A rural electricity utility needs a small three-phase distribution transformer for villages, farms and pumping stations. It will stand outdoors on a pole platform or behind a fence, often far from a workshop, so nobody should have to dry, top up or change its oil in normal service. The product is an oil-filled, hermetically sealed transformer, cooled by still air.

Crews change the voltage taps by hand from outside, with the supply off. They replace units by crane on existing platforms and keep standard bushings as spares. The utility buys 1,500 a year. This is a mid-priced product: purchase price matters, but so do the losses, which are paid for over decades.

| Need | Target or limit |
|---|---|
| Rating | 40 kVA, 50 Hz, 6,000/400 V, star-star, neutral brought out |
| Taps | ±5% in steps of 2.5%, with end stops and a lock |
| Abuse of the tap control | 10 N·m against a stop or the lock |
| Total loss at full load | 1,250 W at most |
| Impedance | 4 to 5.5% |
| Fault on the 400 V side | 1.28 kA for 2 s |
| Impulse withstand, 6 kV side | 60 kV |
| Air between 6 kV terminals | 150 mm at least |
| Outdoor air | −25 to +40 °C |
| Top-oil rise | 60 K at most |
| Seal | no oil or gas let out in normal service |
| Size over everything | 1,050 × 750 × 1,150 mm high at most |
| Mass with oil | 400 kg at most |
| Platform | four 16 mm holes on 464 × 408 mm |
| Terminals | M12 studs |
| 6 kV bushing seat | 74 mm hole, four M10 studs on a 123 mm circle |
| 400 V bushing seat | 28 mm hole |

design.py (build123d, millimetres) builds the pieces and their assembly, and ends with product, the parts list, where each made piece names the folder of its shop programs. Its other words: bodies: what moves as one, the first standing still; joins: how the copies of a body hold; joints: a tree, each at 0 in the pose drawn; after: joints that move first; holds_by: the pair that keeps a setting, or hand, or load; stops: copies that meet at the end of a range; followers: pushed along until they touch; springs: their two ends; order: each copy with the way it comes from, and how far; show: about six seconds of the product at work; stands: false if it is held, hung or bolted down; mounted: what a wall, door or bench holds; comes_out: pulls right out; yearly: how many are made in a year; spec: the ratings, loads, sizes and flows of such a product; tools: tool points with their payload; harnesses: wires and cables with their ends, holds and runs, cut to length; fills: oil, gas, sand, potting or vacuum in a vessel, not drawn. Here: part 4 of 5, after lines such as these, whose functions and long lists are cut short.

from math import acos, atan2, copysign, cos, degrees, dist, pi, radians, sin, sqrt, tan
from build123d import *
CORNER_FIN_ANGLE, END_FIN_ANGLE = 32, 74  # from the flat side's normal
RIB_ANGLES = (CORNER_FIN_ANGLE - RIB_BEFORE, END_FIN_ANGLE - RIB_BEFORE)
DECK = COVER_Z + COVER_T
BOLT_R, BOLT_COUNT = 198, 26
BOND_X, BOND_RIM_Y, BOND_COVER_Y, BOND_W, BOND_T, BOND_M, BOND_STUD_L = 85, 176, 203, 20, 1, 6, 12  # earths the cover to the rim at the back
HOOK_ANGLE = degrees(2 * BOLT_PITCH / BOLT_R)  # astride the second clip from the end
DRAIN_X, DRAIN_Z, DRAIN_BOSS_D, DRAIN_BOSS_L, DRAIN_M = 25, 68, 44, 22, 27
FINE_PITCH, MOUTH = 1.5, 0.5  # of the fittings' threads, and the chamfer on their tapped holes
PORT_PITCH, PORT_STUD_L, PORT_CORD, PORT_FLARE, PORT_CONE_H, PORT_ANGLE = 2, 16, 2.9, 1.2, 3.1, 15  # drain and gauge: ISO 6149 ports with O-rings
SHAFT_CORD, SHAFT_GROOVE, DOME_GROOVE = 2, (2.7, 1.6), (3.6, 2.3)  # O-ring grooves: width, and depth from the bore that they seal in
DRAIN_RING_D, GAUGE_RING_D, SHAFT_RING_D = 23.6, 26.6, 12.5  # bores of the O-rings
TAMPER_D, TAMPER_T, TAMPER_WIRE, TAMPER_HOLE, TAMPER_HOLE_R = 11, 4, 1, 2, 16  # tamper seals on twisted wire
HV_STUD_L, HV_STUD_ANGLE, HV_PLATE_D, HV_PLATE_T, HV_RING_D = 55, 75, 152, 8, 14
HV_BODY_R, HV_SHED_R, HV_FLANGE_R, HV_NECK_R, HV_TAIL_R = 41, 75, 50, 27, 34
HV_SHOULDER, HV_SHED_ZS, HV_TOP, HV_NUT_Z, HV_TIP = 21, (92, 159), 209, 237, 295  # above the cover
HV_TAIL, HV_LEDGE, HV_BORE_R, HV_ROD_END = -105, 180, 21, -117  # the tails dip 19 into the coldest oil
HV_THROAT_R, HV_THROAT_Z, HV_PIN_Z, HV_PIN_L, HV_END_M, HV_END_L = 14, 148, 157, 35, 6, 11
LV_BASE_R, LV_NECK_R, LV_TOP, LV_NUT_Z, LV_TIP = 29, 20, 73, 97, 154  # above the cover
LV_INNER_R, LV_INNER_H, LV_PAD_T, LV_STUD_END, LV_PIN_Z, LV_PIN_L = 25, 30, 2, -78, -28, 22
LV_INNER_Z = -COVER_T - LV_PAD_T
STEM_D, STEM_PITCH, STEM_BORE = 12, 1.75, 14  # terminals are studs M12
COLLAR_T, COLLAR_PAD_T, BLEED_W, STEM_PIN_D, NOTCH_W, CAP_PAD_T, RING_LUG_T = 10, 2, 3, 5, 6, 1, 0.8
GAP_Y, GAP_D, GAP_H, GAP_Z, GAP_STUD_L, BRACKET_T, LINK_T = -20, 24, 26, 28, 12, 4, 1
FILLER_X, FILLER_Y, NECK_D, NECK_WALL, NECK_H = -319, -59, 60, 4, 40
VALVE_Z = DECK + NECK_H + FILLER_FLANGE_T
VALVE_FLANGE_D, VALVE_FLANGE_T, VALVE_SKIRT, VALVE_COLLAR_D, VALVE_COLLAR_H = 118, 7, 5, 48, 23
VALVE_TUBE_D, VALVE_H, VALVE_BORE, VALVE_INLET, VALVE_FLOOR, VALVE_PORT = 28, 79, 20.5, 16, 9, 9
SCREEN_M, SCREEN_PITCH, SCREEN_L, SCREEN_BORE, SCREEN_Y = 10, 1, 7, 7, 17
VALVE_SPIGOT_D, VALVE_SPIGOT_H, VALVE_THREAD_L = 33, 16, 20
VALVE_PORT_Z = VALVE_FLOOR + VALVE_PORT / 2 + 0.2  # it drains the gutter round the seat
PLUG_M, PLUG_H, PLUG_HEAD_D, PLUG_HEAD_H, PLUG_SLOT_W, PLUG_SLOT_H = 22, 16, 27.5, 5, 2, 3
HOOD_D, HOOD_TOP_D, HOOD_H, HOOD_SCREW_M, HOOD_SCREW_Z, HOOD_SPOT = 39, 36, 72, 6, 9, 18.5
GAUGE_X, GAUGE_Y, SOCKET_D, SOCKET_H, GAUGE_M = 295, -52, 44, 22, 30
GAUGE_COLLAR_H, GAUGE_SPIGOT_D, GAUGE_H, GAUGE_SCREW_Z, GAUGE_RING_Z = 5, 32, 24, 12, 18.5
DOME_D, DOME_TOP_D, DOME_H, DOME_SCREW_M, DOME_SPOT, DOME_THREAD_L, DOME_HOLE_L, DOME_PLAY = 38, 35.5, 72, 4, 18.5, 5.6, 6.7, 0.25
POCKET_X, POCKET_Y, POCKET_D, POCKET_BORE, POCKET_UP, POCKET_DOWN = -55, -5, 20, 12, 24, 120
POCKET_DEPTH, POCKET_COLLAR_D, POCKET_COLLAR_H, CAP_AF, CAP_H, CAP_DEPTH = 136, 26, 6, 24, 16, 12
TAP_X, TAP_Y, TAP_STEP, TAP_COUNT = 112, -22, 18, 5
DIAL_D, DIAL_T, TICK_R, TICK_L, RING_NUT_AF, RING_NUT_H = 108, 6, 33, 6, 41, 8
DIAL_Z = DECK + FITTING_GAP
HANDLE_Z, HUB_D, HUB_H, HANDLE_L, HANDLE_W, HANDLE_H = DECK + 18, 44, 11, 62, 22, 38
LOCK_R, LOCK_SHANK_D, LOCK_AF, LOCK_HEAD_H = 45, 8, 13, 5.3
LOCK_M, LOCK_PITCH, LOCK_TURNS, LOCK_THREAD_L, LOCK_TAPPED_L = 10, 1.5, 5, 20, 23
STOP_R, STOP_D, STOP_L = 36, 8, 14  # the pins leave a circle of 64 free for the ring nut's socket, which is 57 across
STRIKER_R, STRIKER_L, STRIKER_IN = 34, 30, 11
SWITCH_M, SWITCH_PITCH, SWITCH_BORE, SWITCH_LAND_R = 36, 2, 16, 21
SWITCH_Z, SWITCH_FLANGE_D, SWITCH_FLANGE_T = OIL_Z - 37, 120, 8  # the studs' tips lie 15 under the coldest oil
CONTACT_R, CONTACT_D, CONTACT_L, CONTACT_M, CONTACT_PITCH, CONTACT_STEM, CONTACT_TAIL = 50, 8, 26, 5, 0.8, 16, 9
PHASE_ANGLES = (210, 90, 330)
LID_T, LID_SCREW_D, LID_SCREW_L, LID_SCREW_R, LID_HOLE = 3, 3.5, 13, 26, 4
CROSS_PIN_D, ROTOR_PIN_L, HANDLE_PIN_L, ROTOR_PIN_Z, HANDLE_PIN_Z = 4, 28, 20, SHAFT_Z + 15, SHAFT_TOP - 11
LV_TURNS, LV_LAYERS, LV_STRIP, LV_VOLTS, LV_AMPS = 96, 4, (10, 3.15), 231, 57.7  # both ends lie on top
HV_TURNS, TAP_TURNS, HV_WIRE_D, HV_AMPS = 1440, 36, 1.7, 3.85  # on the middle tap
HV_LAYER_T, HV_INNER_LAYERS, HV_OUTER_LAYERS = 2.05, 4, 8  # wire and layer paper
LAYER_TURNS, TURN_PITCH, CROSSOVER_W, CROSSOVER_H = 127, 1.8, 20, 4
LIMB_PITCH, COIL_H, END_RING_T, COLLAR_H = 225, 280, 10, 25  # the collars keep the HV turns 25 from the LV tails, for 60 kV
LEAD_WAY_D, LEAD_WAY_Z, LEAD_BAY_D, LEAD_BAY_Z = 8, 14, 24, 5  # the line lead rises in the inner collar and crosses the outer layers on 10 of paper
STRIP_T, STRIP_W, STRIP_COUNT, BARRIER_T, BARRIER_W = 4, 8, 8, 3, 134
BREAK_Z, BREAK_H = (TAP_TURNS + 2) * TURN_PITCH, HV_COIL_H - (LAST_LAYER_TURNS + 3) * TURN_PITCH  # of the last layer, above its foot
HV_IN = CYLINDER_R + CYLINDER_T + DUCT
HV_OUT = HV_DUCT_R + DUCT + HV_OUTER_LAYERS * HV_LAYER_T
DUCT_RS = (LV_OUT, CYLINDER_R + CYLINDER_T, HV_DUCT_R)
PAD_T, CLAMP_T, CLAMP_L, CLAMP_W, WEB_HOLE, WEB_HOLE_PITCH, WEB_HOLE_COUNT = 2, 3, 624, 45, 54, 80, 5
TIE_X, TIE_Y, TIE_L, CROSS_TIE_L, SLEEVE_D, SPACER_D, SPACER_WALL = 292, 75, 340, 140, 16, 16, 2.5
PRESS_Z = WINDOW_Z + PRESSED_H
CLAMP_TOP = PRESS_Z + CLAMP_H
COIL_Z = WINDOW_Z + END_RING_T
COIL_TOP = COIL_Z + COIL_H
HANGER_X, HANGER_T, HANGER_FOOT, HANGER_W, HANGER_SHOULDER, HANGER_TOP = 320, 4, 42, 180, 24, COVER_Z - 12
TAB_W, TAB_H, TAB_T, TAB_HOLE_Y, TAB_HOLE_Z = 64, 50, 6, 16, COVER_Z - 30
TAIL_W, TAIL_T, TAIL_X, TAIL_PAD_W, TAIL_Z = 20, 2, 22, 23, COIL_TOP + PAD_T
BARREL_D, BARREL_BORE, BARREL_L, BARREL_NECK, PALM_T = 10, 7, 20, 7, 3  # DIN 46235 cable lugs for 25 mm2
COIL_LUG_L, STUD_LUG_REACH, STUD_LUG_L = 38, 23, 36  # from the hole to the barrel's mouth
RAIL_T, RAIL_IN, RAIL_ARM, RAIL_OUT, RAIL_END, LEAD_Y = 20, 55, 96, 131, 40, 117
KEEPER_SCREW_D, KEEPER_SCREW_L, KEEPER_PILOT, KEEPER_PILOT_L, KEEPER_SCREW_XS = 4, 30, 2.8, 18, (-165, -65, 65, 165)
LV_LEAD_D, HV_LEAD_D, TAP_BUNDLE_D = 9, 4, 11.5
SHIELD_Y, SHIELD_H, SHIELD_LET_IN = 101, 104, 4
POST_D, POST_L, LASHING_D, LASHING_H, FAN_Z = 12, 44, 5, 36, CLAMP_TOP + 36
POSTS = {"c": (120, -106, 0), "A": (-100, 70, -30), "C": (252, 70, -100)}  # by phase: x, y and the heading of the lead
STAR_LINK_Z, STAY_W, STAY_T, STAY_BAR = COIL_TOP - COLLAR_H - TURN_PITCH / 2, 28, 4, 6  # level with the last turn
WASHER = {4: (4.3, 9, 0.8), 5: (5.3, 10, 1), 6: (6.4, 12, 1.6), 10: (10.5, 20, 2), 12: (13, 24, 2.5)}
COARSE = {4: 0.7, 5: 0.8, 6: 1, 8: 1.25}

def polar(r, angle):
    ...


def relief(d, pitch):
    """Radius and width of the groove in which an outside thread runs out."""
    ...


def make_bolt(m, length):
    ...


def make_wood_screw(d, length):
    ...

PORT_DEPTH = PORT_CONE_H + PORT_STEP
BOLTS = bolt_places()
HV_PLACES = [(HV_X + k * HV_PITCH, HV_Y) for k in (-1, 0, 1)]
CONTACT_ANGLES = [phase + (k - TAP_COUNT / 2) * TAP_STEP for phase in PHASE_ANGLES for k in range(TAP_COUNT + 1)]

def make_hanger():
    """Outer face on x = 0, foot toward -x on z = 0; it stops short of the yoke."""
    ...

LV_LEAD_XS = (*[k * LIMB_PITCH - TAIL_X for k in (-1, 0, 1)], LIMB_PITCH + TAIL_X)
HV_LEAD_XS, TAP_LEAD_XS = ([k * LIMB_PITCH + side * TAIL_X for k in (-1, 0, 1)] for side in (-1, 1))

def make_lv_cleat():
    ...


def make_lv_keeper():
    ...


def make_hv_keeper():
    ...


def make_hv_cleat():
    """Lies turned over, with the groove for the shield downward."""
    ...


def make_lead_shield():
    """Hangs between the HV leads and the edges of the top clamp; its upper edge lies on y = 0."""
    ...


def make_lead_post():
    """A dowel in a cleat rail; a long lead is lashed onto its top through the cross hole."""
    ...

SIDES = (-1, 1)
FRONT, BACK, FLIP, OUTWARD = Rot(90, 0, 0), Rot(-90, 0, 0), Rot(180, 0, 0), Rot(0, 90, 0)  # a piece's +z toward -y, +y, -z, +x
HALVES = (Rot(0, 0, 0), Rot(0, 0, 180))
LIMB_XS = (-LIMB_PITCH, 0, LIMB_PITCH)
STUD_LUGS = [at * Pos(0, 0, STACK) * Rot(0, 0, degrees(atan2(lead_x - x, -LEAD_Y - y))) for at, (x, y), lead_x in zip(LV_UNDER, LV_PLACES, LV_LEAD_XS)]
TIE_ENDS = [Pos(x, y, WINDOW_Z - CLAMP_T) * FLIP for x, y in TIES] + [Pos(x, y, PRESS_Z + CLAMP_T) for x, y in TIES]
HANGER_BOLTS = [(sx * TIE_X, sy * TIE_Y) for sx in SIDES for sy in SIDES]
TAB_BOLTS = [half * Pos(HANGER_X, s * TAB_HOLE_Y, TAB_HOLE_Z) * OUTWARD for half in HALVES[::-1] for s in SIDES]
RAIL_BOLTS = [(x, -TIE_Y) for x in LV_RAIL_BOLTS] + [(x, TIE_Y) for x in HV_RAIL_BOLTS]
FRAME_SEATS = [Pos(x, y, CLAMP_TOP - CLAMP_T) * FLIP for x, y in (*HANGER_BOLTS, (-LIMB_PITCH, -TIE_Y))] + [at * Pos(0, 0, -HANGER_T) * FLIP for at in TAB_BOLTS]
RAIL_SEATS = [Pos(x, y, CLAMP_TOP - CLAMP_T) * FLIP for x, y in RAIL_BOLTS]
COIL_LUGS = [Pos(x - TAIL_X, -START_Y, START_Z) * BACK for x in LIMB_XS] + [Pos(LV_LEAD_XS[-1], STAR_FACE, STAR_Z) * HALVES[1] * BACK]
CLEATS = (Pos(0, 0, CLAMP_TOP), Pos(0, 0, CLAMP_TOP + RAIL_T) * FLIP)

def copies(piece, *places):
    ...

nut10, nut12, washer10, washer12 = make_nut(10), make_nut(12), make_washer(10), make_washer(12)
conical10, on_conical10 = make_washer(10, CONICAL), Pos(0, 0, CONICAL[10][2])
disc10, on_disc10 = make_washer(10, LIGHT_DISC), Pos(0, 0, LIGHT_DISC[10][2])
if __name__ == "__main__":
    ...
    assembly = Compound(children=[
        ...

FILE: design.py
        CLEATS[0] * make_lv_cleat(),  # LV cleat-1
        CLEATS[0] * make_lv_keeper(),  # LV keeper-1

        CLEATS[1] * make_hv_cleat(),  # HV cleat-1
        CLEATS[1] * make_hv_keeper(),  # HV keeper-1
        *copies(make_wood_screw(KEEPER_SCREW_D, KEEPER_SCREW_L), *[at * Pos(x, -RAIL_OUT, RAIL_T / 2) * FRONT for at in CLEATS for x in KEEPER_SCREW_XS]),  # Keeper screw
        Pos(0, SHIELD_Y, CLAMP_TOP + SHIELD_LET_IN) * FRONT * make_lead_shield(),  # Lead shield-1
        *copies(make_lead_post(), *[Pos(x, y, CLAMP_TOP) * Rot(0, 0, heading) for x, y, heading in POSTS.values()]),  # Lead post
        *copies(washer10, *[Pos(x, y, CLAMP_TOP + RAIL_T) for x, y in RAIL_BOLTS]),  # Cleat washer
        *copies(make_bolt(10, 40), *[Pos(x, y, CLAMP_TOP + RAIL_T + WASHER[10][2]) for x, y in RAIL_BOLTS]),  # Cleat bolt
        *copies(make_hanger(), *[half * Pos(HANGER_X, 0, CLAMP_TOP) for half in HALVES[::-1]]),  # Hanger
        *copies(make_bolt(10, 25), *[Pos(x, y, CLAMP_TOP + HANGER_T) for x, y in HANGER_BOLTS], Pos(-LIMB_PITCH, -TIE_Y, CLAMP_TOP + PAD_T), *[at * Pos(0, 0, TAB_T) for at in TAB_BOLTS]),  # Frame bolt
        *copies(conical10, *FRAME_SEATS),  # Frame washer
        *copies(nut10, *[at * on_conical10 for at in FRAME_SEATS]),  # Frame nut
        *copies(nut10, *[at * on_disc10 for at in RAIL_SEATS]),  # Cleat nut
    ])


GREY, PORCELAIN, YELLOW_ZINC, PAPER = "#4b4e53 paint", "#f1efe9 plastic", "#cdbd82 zinc steel", "#b98a52 plastic"
STEEL, BRASS, NBR, CORE = "mild steel S235", "brass C360", "rubber NBR", "grain-oriented electrical steel"


def made(material, finish, *names):
    return {name: {"folder": name.lower().replace(" ", "_"), "material": material, "finish": finish} for name in names}


def bought(what, finish, *names, **more):
    return {name: {"bought": what, "finish": finish, **more} for name in names}


def thread(male, d, pitch, start, end):
    """A thread along z, or between two points."""
    point = lambda p: list(p) if isinstance(p, tuple) else [0, 0, p]
    return {"male": male, "d": d, "pitch": pitch, "from": point(start), "to": point(end)}


PIECES = {
    **made(STEEL, GREY, "Floor", "Foot", "Lower band", "Upper band", "Rim", "Stop bar", "Fin rod", "Hook", "Drain boss", "Drain plug", "Plate carrier", "Earth lug", "Core locator", "Wall stiffener",
           "Cover", "Lifting lug", "Hanger tab", "Thermometer pocket", "Gap bracket", "Filler neck", "Filler flange", "Gauge socket",
           "Fin panel", "End shell", "Corner fin", "End fin", "Wall rib"),
    **made("aluminium 5052-H32", "#eef1f5 paint", "Rating plate"),
    **made(STEEL, YELLOW_ZINC, "Cover clip", "Dial", "Dial washer"),
    **made(NBR, "black rubber", "Cover gasket", "HV gasket", "LV gasket", "Rod seal", "Valve gasket", "Valve disc", "Switch gasket"),
    **made("porcelain", PORCELAIN, "HV porcelain", "HV cap", "LV porcelain", "LV cap", "LV inner porcelain"),
    **made("polyester film", PORCELAIN, "Cap pad", "HV cap pad"),
    **made(BRASS, "tin", "HV rod", "LV stud"),
    **made(BRASS, "brass", "Rod collar", "Pocket cap", "Valve seat", "Poppet", "Spring plug", "Ring nut", "Plunger"),
    **made(BRASS, "silver", "Roller"),
    **made("brass C260", "silver", "Contact"),
    **made("aluminium 6061-T6", "#e9e9e6 paint", "HV clamp plate"),
    **made("aluminium A356", "#f1f1ef paint", "Valve body"),
    **made("aluminium A356", "#e9e9e6 paint", "Tap handle"),
    **made("aluminium 6061-T6", "aluminium", "Float rod"),
    **made("aluminium 3003-H14", "aluminium", "Float stop"),
    **made("aluminium 6061-T6", "#4b4e53 aluminium", "Gauge body"),
    **made("stainless steel 303", "stainless steel", "Lock screw"),
    **made("stainless steel 304", "stainless steel", "Valve spring"),
    **made("spring steel", "steel", "Contact spring"),
    **made("PA6", "#26262a plastic", "Valve hood"),
    **made("copolyester", "clear", "Gauge dome"),
    **made("PA6", "#d0202a plastic", "Marker"),
    **made("foam", "black rubber", "Float"),
    **made("BMC", "#6b3a26 plastic", "Switch body", "Rotor"),
    **made("phenolic laminate", "#7a4a28 plastic", "Switch shaft", "Rotor lid"),
    **made("copper ETP", "tin", "Gap link", "Bonding strap"),
    **made("copper ETP", "copper", "Earth strip"),
    **made(CORE, "steel", "Yoke", "Outer limb", "Centre limb"),
    **made(STEEL, "#8a3b2a paint", "Core clamp", "Core foot", "Hanger"),
    **made(STEEL, "steel", "Clamp spacer"),
    **made("aluminium winding", "#a5672f plastic", "LV coil"),
    **made("aluminium winding", "#b5482a plastic", "HV coil"),
    **made("aluminium 1350", "tin", "Start tail", "Finish tail", "Star bar"),
    **made("insulation winding", PAPER, "Limb wrap", "Barrier cylinder", "Inner collar", "Coil collar", "Rod sleeve"),
    **made("pressboard", PAPER, "Duct strip", "Core wedge", "Phase barrier", "Yoke pad", "Foot pad", "LV pad", "Collar pad", "Lead shield", "Link stay", "Start pad", "Finish pad"),
    **made("laminated pressboard", PAPER, "End ring"),
    **made("beech", "beech", "LV cleat", "HV cleat", "LV keeper", "HV keeper", "Lead post"),
    **bought("ISO4017 M12x45", "zinc steel", "Earth bolt"),
    **bought("ISO4017 M10x45", "zinc steel", "Cover bolt"),
    **bought("ISO4017 M10x40", "zinc steel", "Cleat bolt"),
    **bought("ISO4017 M10x25", "zinc steel", "Frame bolt"),
    **bought("ISO4017 M10x20", "zinc steel", "Foot bolt"),
    **bought("ISO4017 M8x25", "zinc steel", "Valve bolt", "Lead bolt"),
    **bought("ISO4017 M6x16", "zinc steel", "Bond bolt"),
    **bought(f"weld stud M{BOND_M}x{BOND_STUD_L}", "stainless steel", "Bond stud", material="stainless steel 304", grams=2.5, threads=[thread(True, BOND_M, COARSE[BOND_M], -BOND_STUD_L, 0)]),
    **bought("ISO4032 M12", "brass", "Terminal nut", material=BRASS),
    **bought("ISO4035 M12", "brass", "Lug lock nut", material=BRASS),
    **bought("ISO4032 M12", "zinc steel", "Earth nut"),
    **bought("ISO4032 M10", "zinc steel", "Cover nut", "Clamp plate nut", "Tie nut", "Foot nut", "Frame nut", "Cleat nut"),
    **bought("ISO4032 M8", "zinc steel", "Valve nut", "Lead nut"),
    **bought("ISO4032 M6", "zinc steel", "Gap nut", "Bond nut"),
    **bought("ISO4032 M6", "brass", "Rod nut", material=BRASS),
    **bought("ISO4032 M5", "brass", "Contact nut", material=BRASS),
    **bought("ISO7089 M12", "brass", "Terminal washer", material="brass C260"),
    **bought("ISO7089 M6", "brass", "Rod plain washer", material="brass C260"),
    **bought("ISO7089 M5", "brass", "Contact plain washer", material="brass C260"),
    **bought("ISO7089 M12", "zinc steel", "Earth washer"),
    **bought("ISO7089 M10", "zinc steel", "Cover washer", "Clamp plate washer", "Cleat washer"),
    **bought("ISO7089 M6", "zinc steel", "Hood washer"),
    **bought("ISO7089 M4", "zinc steel", "Dome washer"),
    **bought("large washer ISO 7093 M8, 300 HV", "zinc steel", "Large washer", material="steel C45", grams=6.2),
    **bought("conical spring washer DIN 6796 M10", "zinc steel", "Tie washer", "Foot washer", "Frame washer", material="spring steel", grams=6.5),
    **bought("conical spring washer DIN 6796 M8", "zinc steel", "Lead washer", material="spring steel", grams=3),
    **bought("conical spring washer DIN 6796 M6", "zinc steel", "Bond washer", "Gap washer", material="spring steel", grams=1.4),
    **bought("disc spring washer DIN 2093 A 25", "blackened steel", "Lug washer", material="spring steel", grams=4.4),
    **bought("disc spring washer DIN 2093 B 20", "blackened steel", "Disc washer", material="spring steel", grams=1.5),
    **bought("disc spring washer DIN 2093 A 12.5", "blackened steel", "Rod washer", material="spring steel", grams=0.5),
    **bought("disc spring washer DIN 2093 A 10", "blackened steel", "Contact washer", material="spring steel", grams=0.22),
    **bought(f"vent screen M{SCREEN_M}x{SCREEN_PITCH}, gauze 0.3", "stainless steel", "Vent screen", material="stainless steel 304", grams=2.3,
             threads=[thread(True, SCREEN_M, SCREEN_PITCH, 0, SCREEN_L)]),
    **bought(f"tamper seal {TAMPER_D} on a short wire", "aluminium", "Plug seal", material="aluminium 1050-H14", grams=1.4),
    **bought(f"tamper seal {TAMPER_D} on a long wire", "aluminium", "Lug seal", material="aluminium 1050-H14", grams=1.6),
    **bought("ISO7045 M6x8", "zinc steel", "Hood screw"),
    **bought("ISO7045 M4x8", "zinc steel", "Dome screw"),
    **bought(f"TAPPING {LID_SCREW_D}x{LID_SCREW_L}", "zinc steel", "Lid screw"),
    **bought(f"WOOD {KEEPER_SCREW_D}x{KEEPER_SCREW_L}", "brass", "Keeper screw", material="brass C260"),
    **bought(f"ROD M10x{TIE_L}", "steel", "Tie rod"),
    **bought(f"ROD M10x{CROSS_TIE_L}", "steel", "Cross rod"),
    **bought(f"weld stud M10x{HV_STUD_L}", GREY, "Weld stud", material=STEEL, grams=28, threads=[thread(True, 10, 1.5, 10, HV_STUD_L)]),
    **bought(f"ISO2338 {STOP_D}x{STOP_L}", YELLOW_ZINC, "Stop pin"),
    **bought(f"grooved pin ISO 8740 {STOP_D}x{STRIKER_L}", "zinc steel", "Striker pin", material=STEEL, grams=12.5),
    **bought(f"coiled spring pin ISO 8750 {CROSS_PIN_D}x{ROTOR_PIN_L}", "stainless steel", "Rotor pin", material="stainless steel 304", grams=1.7),
    **bought(f"coiled spring pin ISO 8750 {CROSS_PIN_D}x{HANDLE_PIN_L}", "stainless steel", "Handle pin", material="stainless steel 304", grams=1.2),
    **bought(f"grooved pin ISO 8742 {STEM_PIN_D}x{HV_PIN_L}", "steel", "Rod pin", material=STEEL, grams=5.4),
    **bought(f"grooved pin ISO 8742 {STEM_PIN_D}x{LV_PIN_L}", "steel", "Stud pin", material=STEEL, grams=3.4),
    **bought("cable lug DIN 46235 8-25", "tin", "Coil lug", material="copper ETP", grams=15),
    **bought("cable lug DIN 46235 12-25, angled 90 degrees", "tin", "Stud lug", material="copper ETP", grams=24),
    **bought("RIVET 3x3", "aluminium", "Rivet"),
    **bought(f"ORING {SHAFT_RING_D}x{SHAFT_CORD}", "black rubber", "Shaft O-ring", material=NBR),
    **bought(f"ORING {DRAIN_RING_D}x{PORT_CORD}", "black rubber", "Drain O-ring", material=NBR),
    **bought(f"ORING {GAUGE_RING_D}x{PORT_CORD}", "black rubber", "Socket O-ring", "Dome O-ring", material=NBR),
    **bought(f"garter spring {2 * HV_BODY_R} x {HV_RING_D}, close wound", "stainless steel", "Spring ring", material="stainless steel 304", grams=115),
    **bought("spark gap protector 400 V", PORCELAIN, "Spark gap", material="porcelain", grams=40,
             threads=[thread(True, 6, 1, -GAP_STUD_L, 0), thread(True, 6, 1, GAP_H, GAP_H + GAP_STUD_L)]),
}
THREADS = {
    "Drain boss": [thread(False, DRAIN_M, PORT_PITCH, 0, DRAIN_BOSS_L - PORT_DEPTH)],
    "Drain plug": [thread(True, DRAIN_M, PORT_PITCH, -PORT_STUD_L, -relief(DRAIN_M, PORT_PITCH)[1])],
    "Thermometer pocket": [thread(True, POCKET_D, FINE_PITCH, POCKET_UP - CAP_DEPTH - 2, POCKET_UP)],
    "Pocket cap": [thread(False, POCKET_D, FINE_PITCH, MOUTH - CAP_DEPTH, -2 * FINE_PITCH)],
    "HV rod": [thread(True, STEM_D, STEM_PITCH, HV_NUT_Z - 4, HV_TIP), thread(True, HV_END_M, COARSE[HV_END_M], HV_ROD_END - HV_END_L, HV_ROD_END - relief(HV_END_M, COARSE[HV_END_M])[1])],
    "LV stud": [thread(True, STEM_D, STEM_PITCH, LV_NUT_Z - 4, LV_TIP), thread(True, STEM_D, STEM_PITCH, LV_STUD_END, LV_INNER_Z - LV_INNER_H + 4)],
    "Valve body": [thread(False, PLUG_M, FINE_PITCH, VALVE_H - VALVE_THREAD_L, VALVE_H - MOUTH),
                   thread(False, HOOD_SCREW_M, COARSE[HOOD_SCREW_M], *[(0, -d / 2, VALVE_COLLAR_H + HOOD_SCREW_Z) for d in (VALVE_SPIGOT_D, VALVE_BORE)]),
                   thread(False, SCREEN_M, SCREEN_PITCH, *[(0, y, VALVE_PORT_Z) for y in (VALVE_COLLAR_D / 2, SCREEN_Y)])],
    "Spring plug": [thread(True, PLUG_M, FINE_PITCH, -PLUG_H, -relief(PLUG_M, FINE_PITCH)[1])],
    "Gauge socket": [thread(False, GAUGE_M, PORT_PITCH, 0, SOCKET_H - PORT_DEPTH)],
    "Gauge body": [thread(True, GAUGE_M, PORT_PITCH, -PORT_STUD_L, -relief(GAUGE_M, PORT_PITCH)[1]),
                   thread(False, DOME_SCREW_M, COARSE[DOME_SCREW_M], *[(0, DOME_PLAY - GAUGE_SPIGOT_D / 2 + y, GAUGE_SCREW_Z) for y in (0, DOME_THREAD_L)])],
    "Switch body": [thread(True, SWITCH_M, SWITCH_PITCH, DIAL_Z + DIAL_T / 2 - SWITCH_Z, HANDLE_Z - SWITCH_Z)],
    "Contact": [thread(True, CONTACT_M, CONTACT_PITCH, 2 * CONTACT_PITCH, CONTACT_STEM), thread(True, CONTACT_M, CONTACT_PITCH, -CONTACT_L - CONTACT_TAIL, -CONTACT_L - 2 * CONTACT_PITCH)],
    "Ring nut": [thread(False, SWITCH_M, SWITCH_PITCH, MOUTH, RING_NUT_H - MOUTH)],
    "Tap handle": [thread(False, LOCK_M, LOCK_PITCH, *[(0, -LOCK_R, HUB_H + HANDLE_H - z) for z in (0, LOCK_TAPPED_L)])],
    "Lock screw": [thread(True, LOCK_M, LOCK_PITCH, -LOCK_THREAD_L, -relief(LOCK_M, LOCK_PITCH)[1])],
}
for name, threads in THREADS.items():
    PIECES[name]["threads"] = threads


def each(name, *numbers):
    """Copies by number: each("Hook", 4) is all four, each("Hook", 2, 3) the second and third."""
    first, last = (1, *numbers) if len(numbers) == 1 else numbers
    return [f"{name}-{k}" for k in range(first, last + 1)]


def joined(how, host, *pieces):
    return [[piece, host, how] for piece in pieces]


def put(names, way=None, travel=60):
    step = {"put": [names] if isinstance(names, str) else list(names)}
    return step | ({"from": list(way), "travel": travel} if way else {})


def led(names, *path):
    return put(names) | {"path": [list(move) for move in path]}


def wound(names):
    return put(names) | {"in_place": "wound"}


def group(name, *steps):
    return {"group": name, "steps": list(steps)}


def radial(angle):
    return (*polar(1, angle), 0)


ABOVE, BELOW, FORE, AFT, LEFT, RIGHT = (0, 0, 1), (0, 0, -1), (0, -1, 0), (0, 1, 0), (-1, 0, 0), (1, 0, 0)
PHASES, LV_POLES = (1, 2, 3), (1, 2, 3, 4)
quarters = lambda angle: (90 - angle, angle - 90, 270 - angle, 90 + angle)
strips = lambda k, duct: [f"Duct strip-{STRIP_COUNT * (len(DUCT_RS) * (k - 1) + duct) + n + 1}" for n in range(STRIP_COUNT)]
phase_contacts = lambda k: each("Contact", (TAP_COUNT + 1) * (k - 1) + 1, (TAP_COUNT + 1) * k)

# Tank and cover are MAG welded, the thin belt and the aluminium tails TIG, the ribs by spots, the studs by drawn arc; glue in the coils and sleeves is the epoxy of their paper.
JOINS = [
    *joined("weld", "Floor-1", *each("Foot", 2), *each("Core locator", 2), "Lower band-1"),
    *joined("weld", "Lower band-1", "Drain boss-1", "Earth lug-1", *each("Wall stiffener", 2), *each("Fin panel", 2), *each("End shell", 2)),
    *joined("weld", "Upper band-1", "Rim-1", *each("Fin panel", 2), *each("End shell", 2), *each("Hook", 4)),
    *joined("weld", "End shell-1", *each("Fin panel", 2), *each("Corner fin", 2), *each("End fin", 2), *each("Wall rib", 2), *each("Wall rib", 5, 6)),
    *joined("weld", "End shell-2", *each("Fin panel", 2), *each("Corner fin", 3, 4), *each("End fin", 3, 4), *each("Wall rib", 3, 4), *each("Wall rib", 7, 8)),
    *joined("weld", "Rim-1", "Stop bar-1", "Bond stud-1", *each("Hook", 4)),
    *[pair for rod in each("Fin rod", 2) for pair in joined("weld", rod, "Fin panel-1", "Corner fin-1", "Corner fin-4")],
    *[pair for rod in each("Fin rod", 3, 4) for pair in joined("weld", rod, "Fin panel-2", "Corner fin-2", "Corner fin-3")],
    *joined("weld", "Fin panel-2", "Plate carrier-1"),
    *joined("weld", "Cover-1", *each("Lifting lug", 2), *each("Hanger tab", 2), *each("Weld stud", 12), "Thermometer pocket-1", "Gap bracket-1", "Filler neck-1", "Gauge socket-1"),
    *joined("weld", "Filler neck-1", "Filler flange-1"),
    *[[f"Rod collar-{k}", f"HV rod-{k}", "solder"] for k in PHASES],  # silver-brazed with a torch
    *[[f"Rod pin-{k}", f"HV rod-{k}", "press"] for k in PHASES],
    *[[f"Stud pin-{k}", f"LV stud-{k}", "press"] for k in LV_POLES],
    *joined("glue", "LV cleat-1", "Lead post-1"),
    *joined("glue", "HV cleat-1", *each("Lead post", 2, 3), "Lead shield-1"),
    *[[f"Link stay-{k}", f"Rod sleeve-{2 * k - 1}", "glue"] for k in (1, 2)],
    *joined("glue", "Rim-1", "Cover gasket-1"),
    *joined("glue", "Poppet-1", "Valve disc-1"),
    *joined("press", "Valve body-1", "Valve seat-1"),
    *joined("linked", "Drain plug-1", "Plug seal-1"),
    *joined("linked", "Lifting lug-1", "Lug seal-1"),
    *joined("press", "Float rod-1", "Marker-1"),
    *joined("crimp", "Float rod-1", "Float stop-1"),
    *joined("glue", "Float rod-1", "Float-1"),
    *joined("press", "Dial-1", *each("Stop pin", 2)),
    *joined("press", "Tap handle-1", "Striker pin-1"),
    *joined("press", "Switch shaft-1", "Rotor pin-1", "Handle pin-1"),
    *[[f"Yoke pad-{k}", f"Core clamp-{k}", "glue"] for k in range(1, 5)],
    *[[f"Rod sleeve-{k}", f"Tie rod-{k}", "glue"] for k in range(1, 5)],
    *[[f"Foot pad-{k}", f"Core foot-{k}", "glue"] for k in (1, 2)],
    *[pair for k in (1, 2) for pair in joined("glue", f"Phase barrier-{k}", *each("End ring", k, k + 1))],
    *[pair for k in PHASES for pair in (
        *joined("glue", f"LV coil-{k}", f"Limb wrap-{k}", *strips(k, 0)),
        *joined("glue", f"Limb wrap-{k}", *each("Core wedge", 2 * k - 1, 2 * k)),
        *joined("glue", f"Barrier cylinder-{k}", strips(k, 0)[0], *strips(k, 1)),
        *joined("glue", f"HV coil-{k}", strips(k, 1)[0], *strips(k, 2), *[f"{name}-{n}" for name in ("Inner collar", "Coil collar") for n in (k, k + 3)]),
        *[[f"{end} pad-{k}", f"{end} tail-{k}", "glue"] for end in ("Start", "Finish")],
        *joined("weld", f"LV coil-{k}", f"Start tail-{k}", f"Finish tail-{k}"))],
]

TANK_STEPS = [
    put("Floor-1"), put(each("Foot", 2), BELOW), put(each("Core locator", 2), ABOVE), put("Lower band-1", ABOVE), put(["Drain boss-1", "Earth lug-1"], FORE),
    put(each("Wall stiffener", 2), ABOVE), put("Fin panel-1", AFT), put("Fin panel-2", FORE), put("End shell-1", RIGHT, 200), put("End shell-2", LEFT, 200),
    put("Upper band-1", ABOVE), put("Rim-1", ABOVE), put("Stop bar-1", ABOVE), put("Bond stud-1", BELOW, 20),
    *[put(name, radial(angle)) for name, angle in zip(each("Corner fin", 4), quarters(CORNER_FIN_ANGLE))],
    *[put(name, radial(angle)) for name, angle in zip(each("End fin", 4), quarters(END_FIN_ANGLE))],
    *[put(name, radial(angle), 20) for name, angle in zip(each("Wall rib", 8), [way for angle in RIB_ANGLES for way in quarters(angle)])],
    *[put(name, radial(angle)) for name, angle in zip(each("Hook", 4), quarters(90 - HOOK_ANGLE))],
    put("Plate carrier-1", FORE), put(each("Fin rod", 2), AFT), put(each("Fin rod", 3, 4), FORE),
    put("Rating plate-1", FORE), put(each("Rivet", 4), FORE), put("@drain plug", FORE),
    put("Earth washer-1", LEFT), put("Earth bolt-1", LEFT), *[put(name, RIGHT) for name in ("Earth washer-2", "Earth nut-1", "Earth washer-3", "Earth nut-2")],
    put("Cover gasket-1", ABOVE),
]
SMALL_GROUPS = [
    *[group(f"HV rod {k}", put(f"HV rod-{k}"), put(f"Rod collar-{k}", ABOVE, 160), put(f"Rod pin-{k}", RIGHT), put(f"Collar pad-{k}", ABOVE, 160)) for k in PHASES],
    *[group(f"LV stud {k}", put(f"LV stud-{k}"), put(f"Stud pin-{k}", RIGHT)) for k in LV_POLES],
    *[group(f"HV bushing {k}", put(f"HV porcelain-{k}"), put(f"HV clamp plate-{k}", BELOW, 170), put(f"Spring ring-{k}") | {"in_place": "opened"},
            put(f"@HV rod {k}", BELOW, 430), put([f"Rod seal-{k}", f"HV cap pad-{k}"], ABOVE, 100), put(f"HV cap-{k}", ABOVE, 100),
            put(f"Terminal washer-{k}", ABOVE, 70), put(f"Terminal nut-{k}", ABOVE, 70)) for k in PHASES],
    group("drain plug", put("Drain plug-1"), put("Drain O-ring-1", AFT)),
    group("poppet", put("Poppet-1"), put("Valve disc-1", BELOW)),
    group("relief valve", put("Valve body-1"), put("Valve seat-1", BELOW), put("Vent screen-1", AFT), put("@poppet", ABOVE, 90), put("Valve spring-1", ABOVE, 90), put("Spring plug-1", ABOVE),
          put("Valve hood-1", ABOVE, 80), put("Hood washer-1", FORE), put("Hood screw-1", FORE)),
    group("float", put("Float rod-1"), put("Float stop-1", ABOVE, 100), put("Float-1", BELOW)),
    group("oil gauge", put("Gauge body-1"), put("Socket O-ring-1", BELOW), put("@float", BELOW, 100), put("Marker-1", ABOVE), put("Dome O-ring-1", ABOVE),
          put("Gauge dome-1", ABOVE, 80), put("Dome washer-1", FORE), put("Dome screw-1", FORE)),
    group("rotor", put("Rotor-1"), put("Switch shaft-1", ABOVE), put("Rotor pin-1", RIGHT), *[put(name, ABOVE, 80) for name in each("Shaft O-ring", 2)],
          put("Rotor lid-1", BELOW), put(each("Lid screw", 3), BELOW),
          *[put(f"{name}-{k}", radial(angle)) for k, angle in zip(PHASES, PHASE_ANGLES) for name in ("Contact spring", "Plunger", "Roller")]),
    group("tap switch", put("Switch body-1"), put(each("Contact", 18), BELOW), *[put(each(name, 18), ABOVE) for name in ("Contact plain washer", "Contact washer", "Contact nut")],
          put("@rotor", BELOW, 240), put("Switch gasket-1", ABOVE, 80)),
    group("handle", put("Tap handle-1"), put("Striker pin-1", BELOW)),
    group("dial", put("Dial-1"), put(each("Stop pin", 2), ABOVE)),
    *[group(f"coil {k}", put(f"LV coil-{k}"), put([f"Start tail-{k}", f"Finish tail-{k}"], ABOVE), put(f"Limb wrap-{k}", BELOW, 300),  # the tails are welded on the mandrel
            put([f"Start pad-{k}", f"Finish pad-{k}"], FORE, 90),
            put(strips(k, 0), BELOW, 300), wound(f"Barrier cylinder-{k}"), put(strips(k, 1), BELOW, 300),
            wound(f"HV coil-{k}"), put(strips(k, 2), BELOW, 300),  # these strips are laid in after the fourth layer
            wound([f"{name}-{n}" for name in ("Inner collar", "Coil collar") for n in (k, k + 3)])) for k in PHASES],
]
COVER_GROUP = group(
    "cover", put("Cover-1"), put(each("Hanger tab", 2), BELOW), put(each("Weld stud", 12), ABOVE),
    put([*each("Lifting lug", 2), "Gap bracket-1", "Filler neck-1", "Gauge socket-1", "Thermometer pocket-1"], ABOVE, 180), put("Filler flange-1", ABOVE),
    put("@tap switch", BELOW, 120), put("Dial washer-1", ABOVE, 80), put("@dial", ABOVE, 80), put("Ring nut-1", ABOVE, 80),
    put("@handle", ABOVE), put("Handle pin-1", LEFT), put("Lock screw-1", ABOVE, 80),
    put([*each("HV gasket", 3), *each("LV gasket", 4), "Pocket cap-1"], ABOVE, 80), put("@oil gauge", ABOVE, 220),
    *[put(f"@HV bushing {k}", ABOVE, 210) for k in PHASES],
    *[led(each(name, 12)[k::4], (0, 0, 22), (*polar(50, HV_STUD_ANGLE + 90 * k), 0)) for name in ("Clamp plate washer", "Clamp plate nut") for k in range(4)],
    put("Spark gap-1", ABOVE), *[led(name, (0, 0, -10), (30, 0, 0)) for name in ("Gap washer-1", "Gap nut-1")],
    put(each("LV porcelain", 4), ABOVE, 100), put(each("LV pad", 4), BELOW), put(each("LV inner porcelain", 4), BELOW), *[put(f"@LV stud {k}", BELOW, 220) for k in LV_POLES],
    put(each("Terminal washer", 15, 18), BELOW), put(each("Terminal nut", 15, 18), BELOW),
    put([*each("Rod seal", 4, 7), *each("Cap pad", 4)], ABOVE, 100), put(each("LV cap", 4), ABOVE, 100),
    put(each("Terminal washer", 4, 7), ABOVE, 70), put(each("Terminal nut", 4, 7), ABOVE, 70), put("Gap link-1", ABOVE), put("Gap washer-2", ABOVE, 20), put("Gap nut-2", ABOVE, 20),
    put(each("Terminal washer", 8, 14), ABOVE), put(each("Terminal nut", 8, 14), ABOVE))


def in_channel(name, numbers, lift):
    """Washers and nuts that enter a clamp by its open side; odd numbers lie in front."""
    return [led([f"{name}-{k}" for k in numbers if k % 2 == odd], (0, 0, lift), (0, 80 * (1 - 2 * odd), 0)) for odd in (1, 0)]


def cross_tied(first):
    rods, ends = each("Cross rod", first, first + 1), range(2 * first - 1, 2 * first + 3)
    return [put(f"Clamp spacer-{first}", LEFT), put(f"Clamp spacer-{first + 1}", RIGHT), put(rods, FORE, 180),
            *[put([f"{name}-{before + k}" for k in ends if k % 2 == odd], FORE if odd else AFT) for name, before in (("Tie washer", 0), ("Tie nut", len(TIE_ENDS))) for odd in (1, 0)]]


ACTIVE_GROUP = group(
    "active part", put("Yoke-1"), put(each("Outer limb", 2), ABOVE, 120), put("Centre limb-1", ABOVE, 120),
    put("Yoke pad-1", FORE), put("Yoke pad-2", AFT), put("Core clamp-1", FORE), put("Core clamp-2", AFT), *cross_tied(1),
    put(each("Foot pad", 2), BELOW), put(each("Core foot", 2), BELOW), put(each("Foot washer", 4), BELOW), put(each("Foot bolt", 4), BELOW), *in_channel("Foot nut", range(1, 5), 20),
    put(each("End ring", 3), ABOVE, 420), *[put(f"@coil {k}", ABOVE, 400) for k in PHASES], put(each("End ring", 4, 6), ABOVE, 130),
    put(each("Core wedge", 6), ABOVE, 400),
    put(each("Phase barrier", 2), ABOVE, 330), put(each("Tie rod", 4), ABOVE, 360), put(each("Rod sleeve", 4), ABOVE, 350), put(each("Link stay", 2), ABOVE, 330),
    *in_channel("Disc washer", range(1, 5), -25), *in_channel("Tie nut", range(1, 5), -25),
    put("Yoke-2", ABOVE, 120),  # laced into the limbs two sheets at a time
    put(each("Yoke pad", 3, 4), ABOVE, 120), put(each("Core clamp", 3, 4), ABOVE, 120), put("Earth strip-1", ABOVE), *cross_tied(3),
    *in_channel("Disc washer", range(5, 9), 60), *in_channel("Tie nut", range(5, 9), 60),
    put(each("Hanger", 2), ABOVE), put(each("Frame bolt", 5), ABOVE), *in_channel("Frame washer", range(1, 6), -21), *in_channel("Frame nut", range(1, 6), -19),
    put(["LV cleat-1", "HV cleat-1"], ABOVE), put([*each("Lead post", 3), *each("Cleat washer", 4)], ABOVE), put(each("Cleat bolt", 4), ABOVE),
    *[led(each(name, first + k, first + k + 1), (0, 0, -16), (0, 80 * side, 0)) for name, first in (("Disc washer", len(TIE_ENDS) + 1), ("Cleat nut", 1)) for k, side in zip((0, 2), SIDES)],
    led("Lead shield-1", (0, 0, -SHIELD_LET_IN - 1), (0, 80, 0)),
    led("Star bar-1", (0, -4, 0), (520, 0, 0)), put(["Coil lug-4", *each("Large washer", 4, 5)], FORE), put(each("Lead bolt", 4, 6), FORE),
    *[led(names, (0, 20, 0), (30, 0, 0), (0, 0, 35), (0, -80, 0)) for names in (each("Large washer", 6, 8), each("Lead washer", 4, 6), each("Lead nut", 4, 6))],
    put("@cover", ABOVE, 160), put(each("Frame bolt", 6, 7), LEFT), put(each("Frame bolt", 8, 9), RIGHT),
    put(each("Frame washer", 6, 7), RIGHT, 20), put(each("Frame washer", 8, 9), LEFT, 20), put(each("Frame nut", 6, 7), RIGHT, 20), put(each("Frame nut", 8, 9), LEFT, 20),
    led(each("Coil lug", 3), (0, 2, 0), (-25, 0, 0), (0, -60, 0)), put(each("Large washer", 3), FORE),
    put(each("Lead bolt", 3), FORE), *[led(each(name, 3), (0, 20, 0), (0, 0, 10), (-30, 0, 0)) for name in ("Lead washer", "Lead nut")],
    put(each("Stud lug", 4), BELOW, 30),
    *[led(names, (0, 0, -40), (0, -90, 0)) for names in (each("Terminal washer", 19, 22), each("Lug washer", 4), each("Terminal nut", 19, 22), each("Lug lock nut", 4))],
    *[put([*each(f"Contact {name}", 19, 36), *each(f"Rod {name}", 3)], BELOW, 15) for name in ("plain washer", "washer", "nut")],
    put("LV keeper-1", FORE), put(each("Keeper screw", 4), FORE), put("HV keeper-1", AFT), put(each("Keeper screw", 5, 8), AFT))
CLOSING_STEPS = [
    put("@active part", ABOVE, 720),  # dried, and its tie and cleat nuts tightened again
    *[put(f"{name}-{k}", radial(angle), 90) for k, (_, _, angle) in enumerate(BOLTS, 1) for name in ("Cover clip", "Cover washer")],
    put(each("Cover bolt", BOLT_COUNT), ABOVE),
    *[led(name, (0, 0, -13), (*polar(90, angle), 0)) for name, (_, _, angle) in zip(each("Cover nut", BOLT_COUNT), BOLTS)],
    led("Bonding strap-1", (0, 0, -15), (0, 60, 0)), put("Bond bolt-1", ABOVE), *[led(each(name, 2), (0, 0, -15), (0, 60, 0)) for name in ("Bond washer", "Bond nut")],
    put("Valve gasket-1", ABOVE), put("@relief valve", ABOVE), put(each("Valve bolt", 4), ABOVE, 100),  # once the tank is filled through the neck and its oil stands at 40 C under nitrogen
    *[led(name, (0, 0, -15), (*polar(40, 90 * k - 60), 0)) for k, name in enumerate(each("Valve nut", 4))],
    put(["Plug seal-1", "Lug seal-1"]) | {"in_place": "tied"},
]
LOCK_OUT = 360 * LOCK_TURNS
on_tap_axis = lambda r, angle, z: [TAP_X + polar(r, angle)[0], TAP_Y + polar(r, angle)[1], z]
on_valve_axis = lambda z: [FILLER_X, FILLER_Y, VALVE_Z + z]

# Supply: 6 kV, 3.85 A to the three HV rods. Each feeds the start of its coil; before the break the current takes a tap lead, a stud, the roller,
# the next stud and a tap lead back to the turns beyond the break, whose ends are linked to the star in front, at the top of the coils.
# Output: 400 V, 57.7 A from the start tails to LV studs 1 to 3; the star bar goes to stud 4, and by the spark gap to the cover.
# Earth: core, earth strip, top clamp, hangers, cover, bonding strap, rim, tank, earth bolt.
LEADS_AFTER, TAP_LEADS_AFTER, CLEAT_Z = "Lug lock nut-4", "Lead nut-6", CLAMP_TOP + RAIL_T / 2
HV_WIRE, LV_WIRE = "2.5 mm2 brown", "25 mm2 brown"  # copper lapped with crepe paper, which the oil soaks, not plastic-covered wire


def on_coil(k, offset, z, r, side=1):
    return [LIMB_XS[k - 1] + offset, side * sqrt(r ** 2 - offset ** 2), z]


def coil_end(k, offset, z, out, r=HV_OUT, side=1):
    """Where a lead leaves the back of HV coil k, or its front; it is cold-pressure welded to the aluminium wire as the coil is wound."""
    return {"on": f"HV coil-{k}", "by": "lead", "at": on_coil(k, offset, z, r, side), "out": out}


def tap_place(side, turns):
    """Height and radius of the tap that lies so many turns before (-1) or beyond (1) the break. The earliest is in the layer beneath, and comes out through the break."""
    height = BREAK_Z + BREAK_H * (side > 0) + side * (turns + 0.5) * TURN_PITCH
    return (COIL_Z + COLLAR_H + height, HV_OUT) if height > 0 else (COIL_Z + COLLAR_H + BREAK_Z + TURN_PITCH / 2, HV_OUT - HV_LAYER_T)


def lug_end(lug, on, m, place, mouth, out):
    """Where the cable leaves a lug; mouth and out are in the lug's own axes."""
    at = (place * Pos(mouth)).position
    return {"on": on, "drawn": lug, "by": f"ring M{m}", "at": list(at), "out": list((place * Pos(mouth) * Pos(out)).position - at)}


def cleat(side, x, y):
    keeper = f"{side} keeper-1"
    return {"cleat": {"by": keeper, "after": keeper, "at": [x, y, CLEAT_Z], "along": ABOVE}}


def lashing(net, d):
    """The hold on the post of this phase, if it has one."""
    if net not in POSTS:
        return {}
    x, y, heading = POSTS[net]
    return {"post": {"tie": f"Lead post-{list(POSTS).index(net) + 1}", "after": LEADS_AFTER, "at": [x, y, CLAMP_TOP + POST_L + d / 2], "along": radial(heading)}}


def from_cleat(lengths, end):
    """The run from the cleat to this end; with two lengths it goes by the post."""
    return ["cleat", lengths[0], *["post", lengths[-1]] * (len(lengths) > 1), end]


def lv_lead(k, net, rise, *lengths):
    coil = lug_end(f"Coil lug-{k}", f"Lead bolt-{k}", 8, COIL_LUGS[k - 1], (0, -COIL_LUG_L, BARREL_D / 2), FORE)
    stud = lug_end(f"Stud lug-{k}", f"LV stud-{k}", STEM_D, STUD_LUGS[k - 1], (0, -STUD_LUG_REACH, STUD_LUG_L), ABOVE)
    return {"name": f"LV lead {net}", "after": LEADS_AFTER,
            "ends": {"coil": coil, "stud": stud | {"fitted_in_place": True}},
            "holds": cleat("LV", LV_LEAD_XS[k - 1], -LEAD_Y) | lashing(net, LV_LEAD_D),
            "runs": [["coil", rise, *from_cleat(lengths, "stud")]],
            "wires": [[net, "coil.1", "stud.1", LV_WIRE, LV_AMPS]]}

def hv_lead(k, net, rise, length):
    x, top = HV_LEAD_XS[k - 1], COIL_TOP - COLLAR_H
    coil = coil_end(k, -TAIL_X, top, ABOVE, HV_IN + HV_LAYER_T / 2)
    return {"name": f"HV lead {net}", "after": LEADS_AFTER,
            "ends": {"coil": coil, "rod": {"on": f"HV rod-{k}", "by": f"ring M{HV_END_M}", "at": [*HV_PLACES[k - 1], DECK + HV_ROD_END], "out": LEFT, "row": BELOW}},
            "holds": cleat("HV", x, LEAD_Y),
            "runs": [{"via": ["coil", rise, [x, coil["at"][1], top + LEAD_WAY_Z], [x, LEAD_Y, top + LEAD_WAY_Z], "cleat"], "dressed": True},
                     ["cleat", length, [x, LEAD_Y, FAN_Z], "rod"]],
            "wires": [[net, "coil.1", "rod.1", HV_WIRE, HV_AMPS]]}


def tap_lug(contact, angle, fan_angle):
    """The ring lug under a stud, turned toward its bundle as far as the next stud allows; the farthest point inward, away from the LV leads."""
    aside = fan_angle - angle
    turn = copysign(LUG_TURN_IN if abs(aside) > LUG_TURN else min(LUG_TURN, 2 * abs(aside)), aside)
    return {"on": contact, "by": f"ring M{CONTACT_M}", "at": on_tap_axis(CONTACT_R, angle, SWITCH_Z - CONTACT_L), "out": radial(angle + turn), "row": BELOW}


def taut(places, *names):
    """A run that bends off a coil, and is dressed straight from each of these holds to the next."""
    via = [names[0]]
    for last, name in zip(names, names[1:]):
        via += [round(dist(places[last]["at"], places[name]["at"]) + (HV_LEAD_D if last == names[0] else 0.5)), name]
    return {"via": via, "dressed": True}


def tap_leads(k, net, lengths, tails):
    """Each lead rises from its own turn in a lane up the coil's back, under the bands of tape; above the coil the six are bundled.

    Their lugs are put on the studs while the cover still hangs from the crane.
    """
    x, angles, (fan_r, fan_angle, heading) = TAP_LEAD_XS[k - 1], CONTACT_ANGLES[(TAP_COUNT + 1) * (k - 1):], TAP_FANS[k - 1]
    holds = cleat("HV", x, LEAD_Y) | lashing(net, TAP_BUNDLE_D)
    holds |= {"gather": {"at": [x, LEAD_Y, GATHER_Z], "along": ABOVE}, "fan": {"at": on_tap_axis(fan_r, fan_angle, FAN_Z), "along": radial(heading)}}
    ends, wires, runs = {}, [], [{"via": ["gather", CLEAT_Z - GATHER_Z, *from_cleat(lengths, "fan")], "cover": "brown tape"}]
    for n, (tap, lane, contact, angle, tail) in enumerate(zip(TAPS, TAP_LANES, phase_contacts(k), angles, tails), 1):
        (z, r), offset = tap_place(*tap), TAIL_X + lane * LANE_PITCH
        ends |= {f"turn{n}": coil_end(k, offset, z, [offset / r, 1, 0.5], r), f"t{n}": tap_lug(contact, angle, fan_angle)}
        tapes = {f"{band} tape {n}": {"by": "tape", "on": f"HV coil-{k}", "at": on_coil(k, offset, band_z, HV_OUT + HV_LEAD_D / 2), "along": ABOVE}
                 for band, band_z in TAPE_ZS.items() if band_z > z}
        holds |= tapes
        runs += [taut(ends | holds, f"turn{n}", *tapes, "gather"), ["fan", tail, f"t{n}"]]
        wires.append([f"{net} tap {n}", f"turn{n}.1", f"t{n}.1", HV_WIRE, HV_AMPS])
    return {"name": f"Tap leads {net}", "after": TAP_LEADS_AFTER, "ends": ends, "holds": holds, "runs": runs, "wires": wires}


def star_link(k, length):
    """Joins the end of coil k to that of the next."""
    return {"name": f"HV star link {k}", "after": LEADS_AFTER,
            "ends": {"left": coil_end(k, HV_LEAD_D, STAR_LINK_Z, [1, -0.7, 0], side=-1), "right": coil_end(k + 1, -HV_LEAD_D, STAR_LINK_Z, [-1, -0.7, 0], side=-1)},
            "holds": {"stay": {"tie": f"Link stay-{k}", "at": [LIMB_XS[k - 1] + LIMB_PITCH / 2, -LEAD_Y, STAR_LINK_Z], "along": RIGHT}},
            "runs": [["left", length, "stay", length, "right"]],
            "wires": [["HV star", "left.1", "right.1", HV_WIRE, HV_AMPS]]}


TAP_FANS = ((98, 178, -35), (90, 105, -55), (90, 370, -110))  # where each bundle opens, about the switch's axis, and its heading
LUG_TURN, LUG_TURN_IN = 50, 145
# By stud: the side of the break and the turns from it. A roller on two neighbours leaves 1512, 1476, 1440, 1404 or 1368 turns in use.
TAPS = [(side, step * TAP_TURNS) for step in range((TAP_COUNT + 1) // 2) for side in SIDES]
TAP_LANES, LANE_PITCH, TAPE_ZS, GATHER_Z = (-1.5, 1.5, -2.5, 0.5, 2.5, -0.5), 5, {"lower": COIL_Z + 145, "upper": COIL_Z + 225}, PRESS_Z + 26
HARNESSES = [
    lv_lead(1, "a", 20, 99), lv_lead(2, "b", 20, 121), lv_lead(3, "c", 20, 110, 114), lv_lead(4, "n", 47, 106),
    hv_lead(1, "A", 173, 82), hv_lead(2, "B", 173, 76), hv_lead(3, "C", 173, 70),
    tap_leads(1, "A", (140, 150), (42, 40, 47, 61, 90, 100)),
    tap_leads(2, "B", (112,), (80, 56, 40, 31, 34, 44)),
    tap_leads(3, "C", (70, 98), (100, 85, 65, 46, 34, 31)),
    *[star_link(k, 115) for k in PHASES[:-1]],
]

product = {
    "name": "Sealed oil distribution transformer 40 kVA",
    "yearly": 1500,
    "pieces": PIECES,
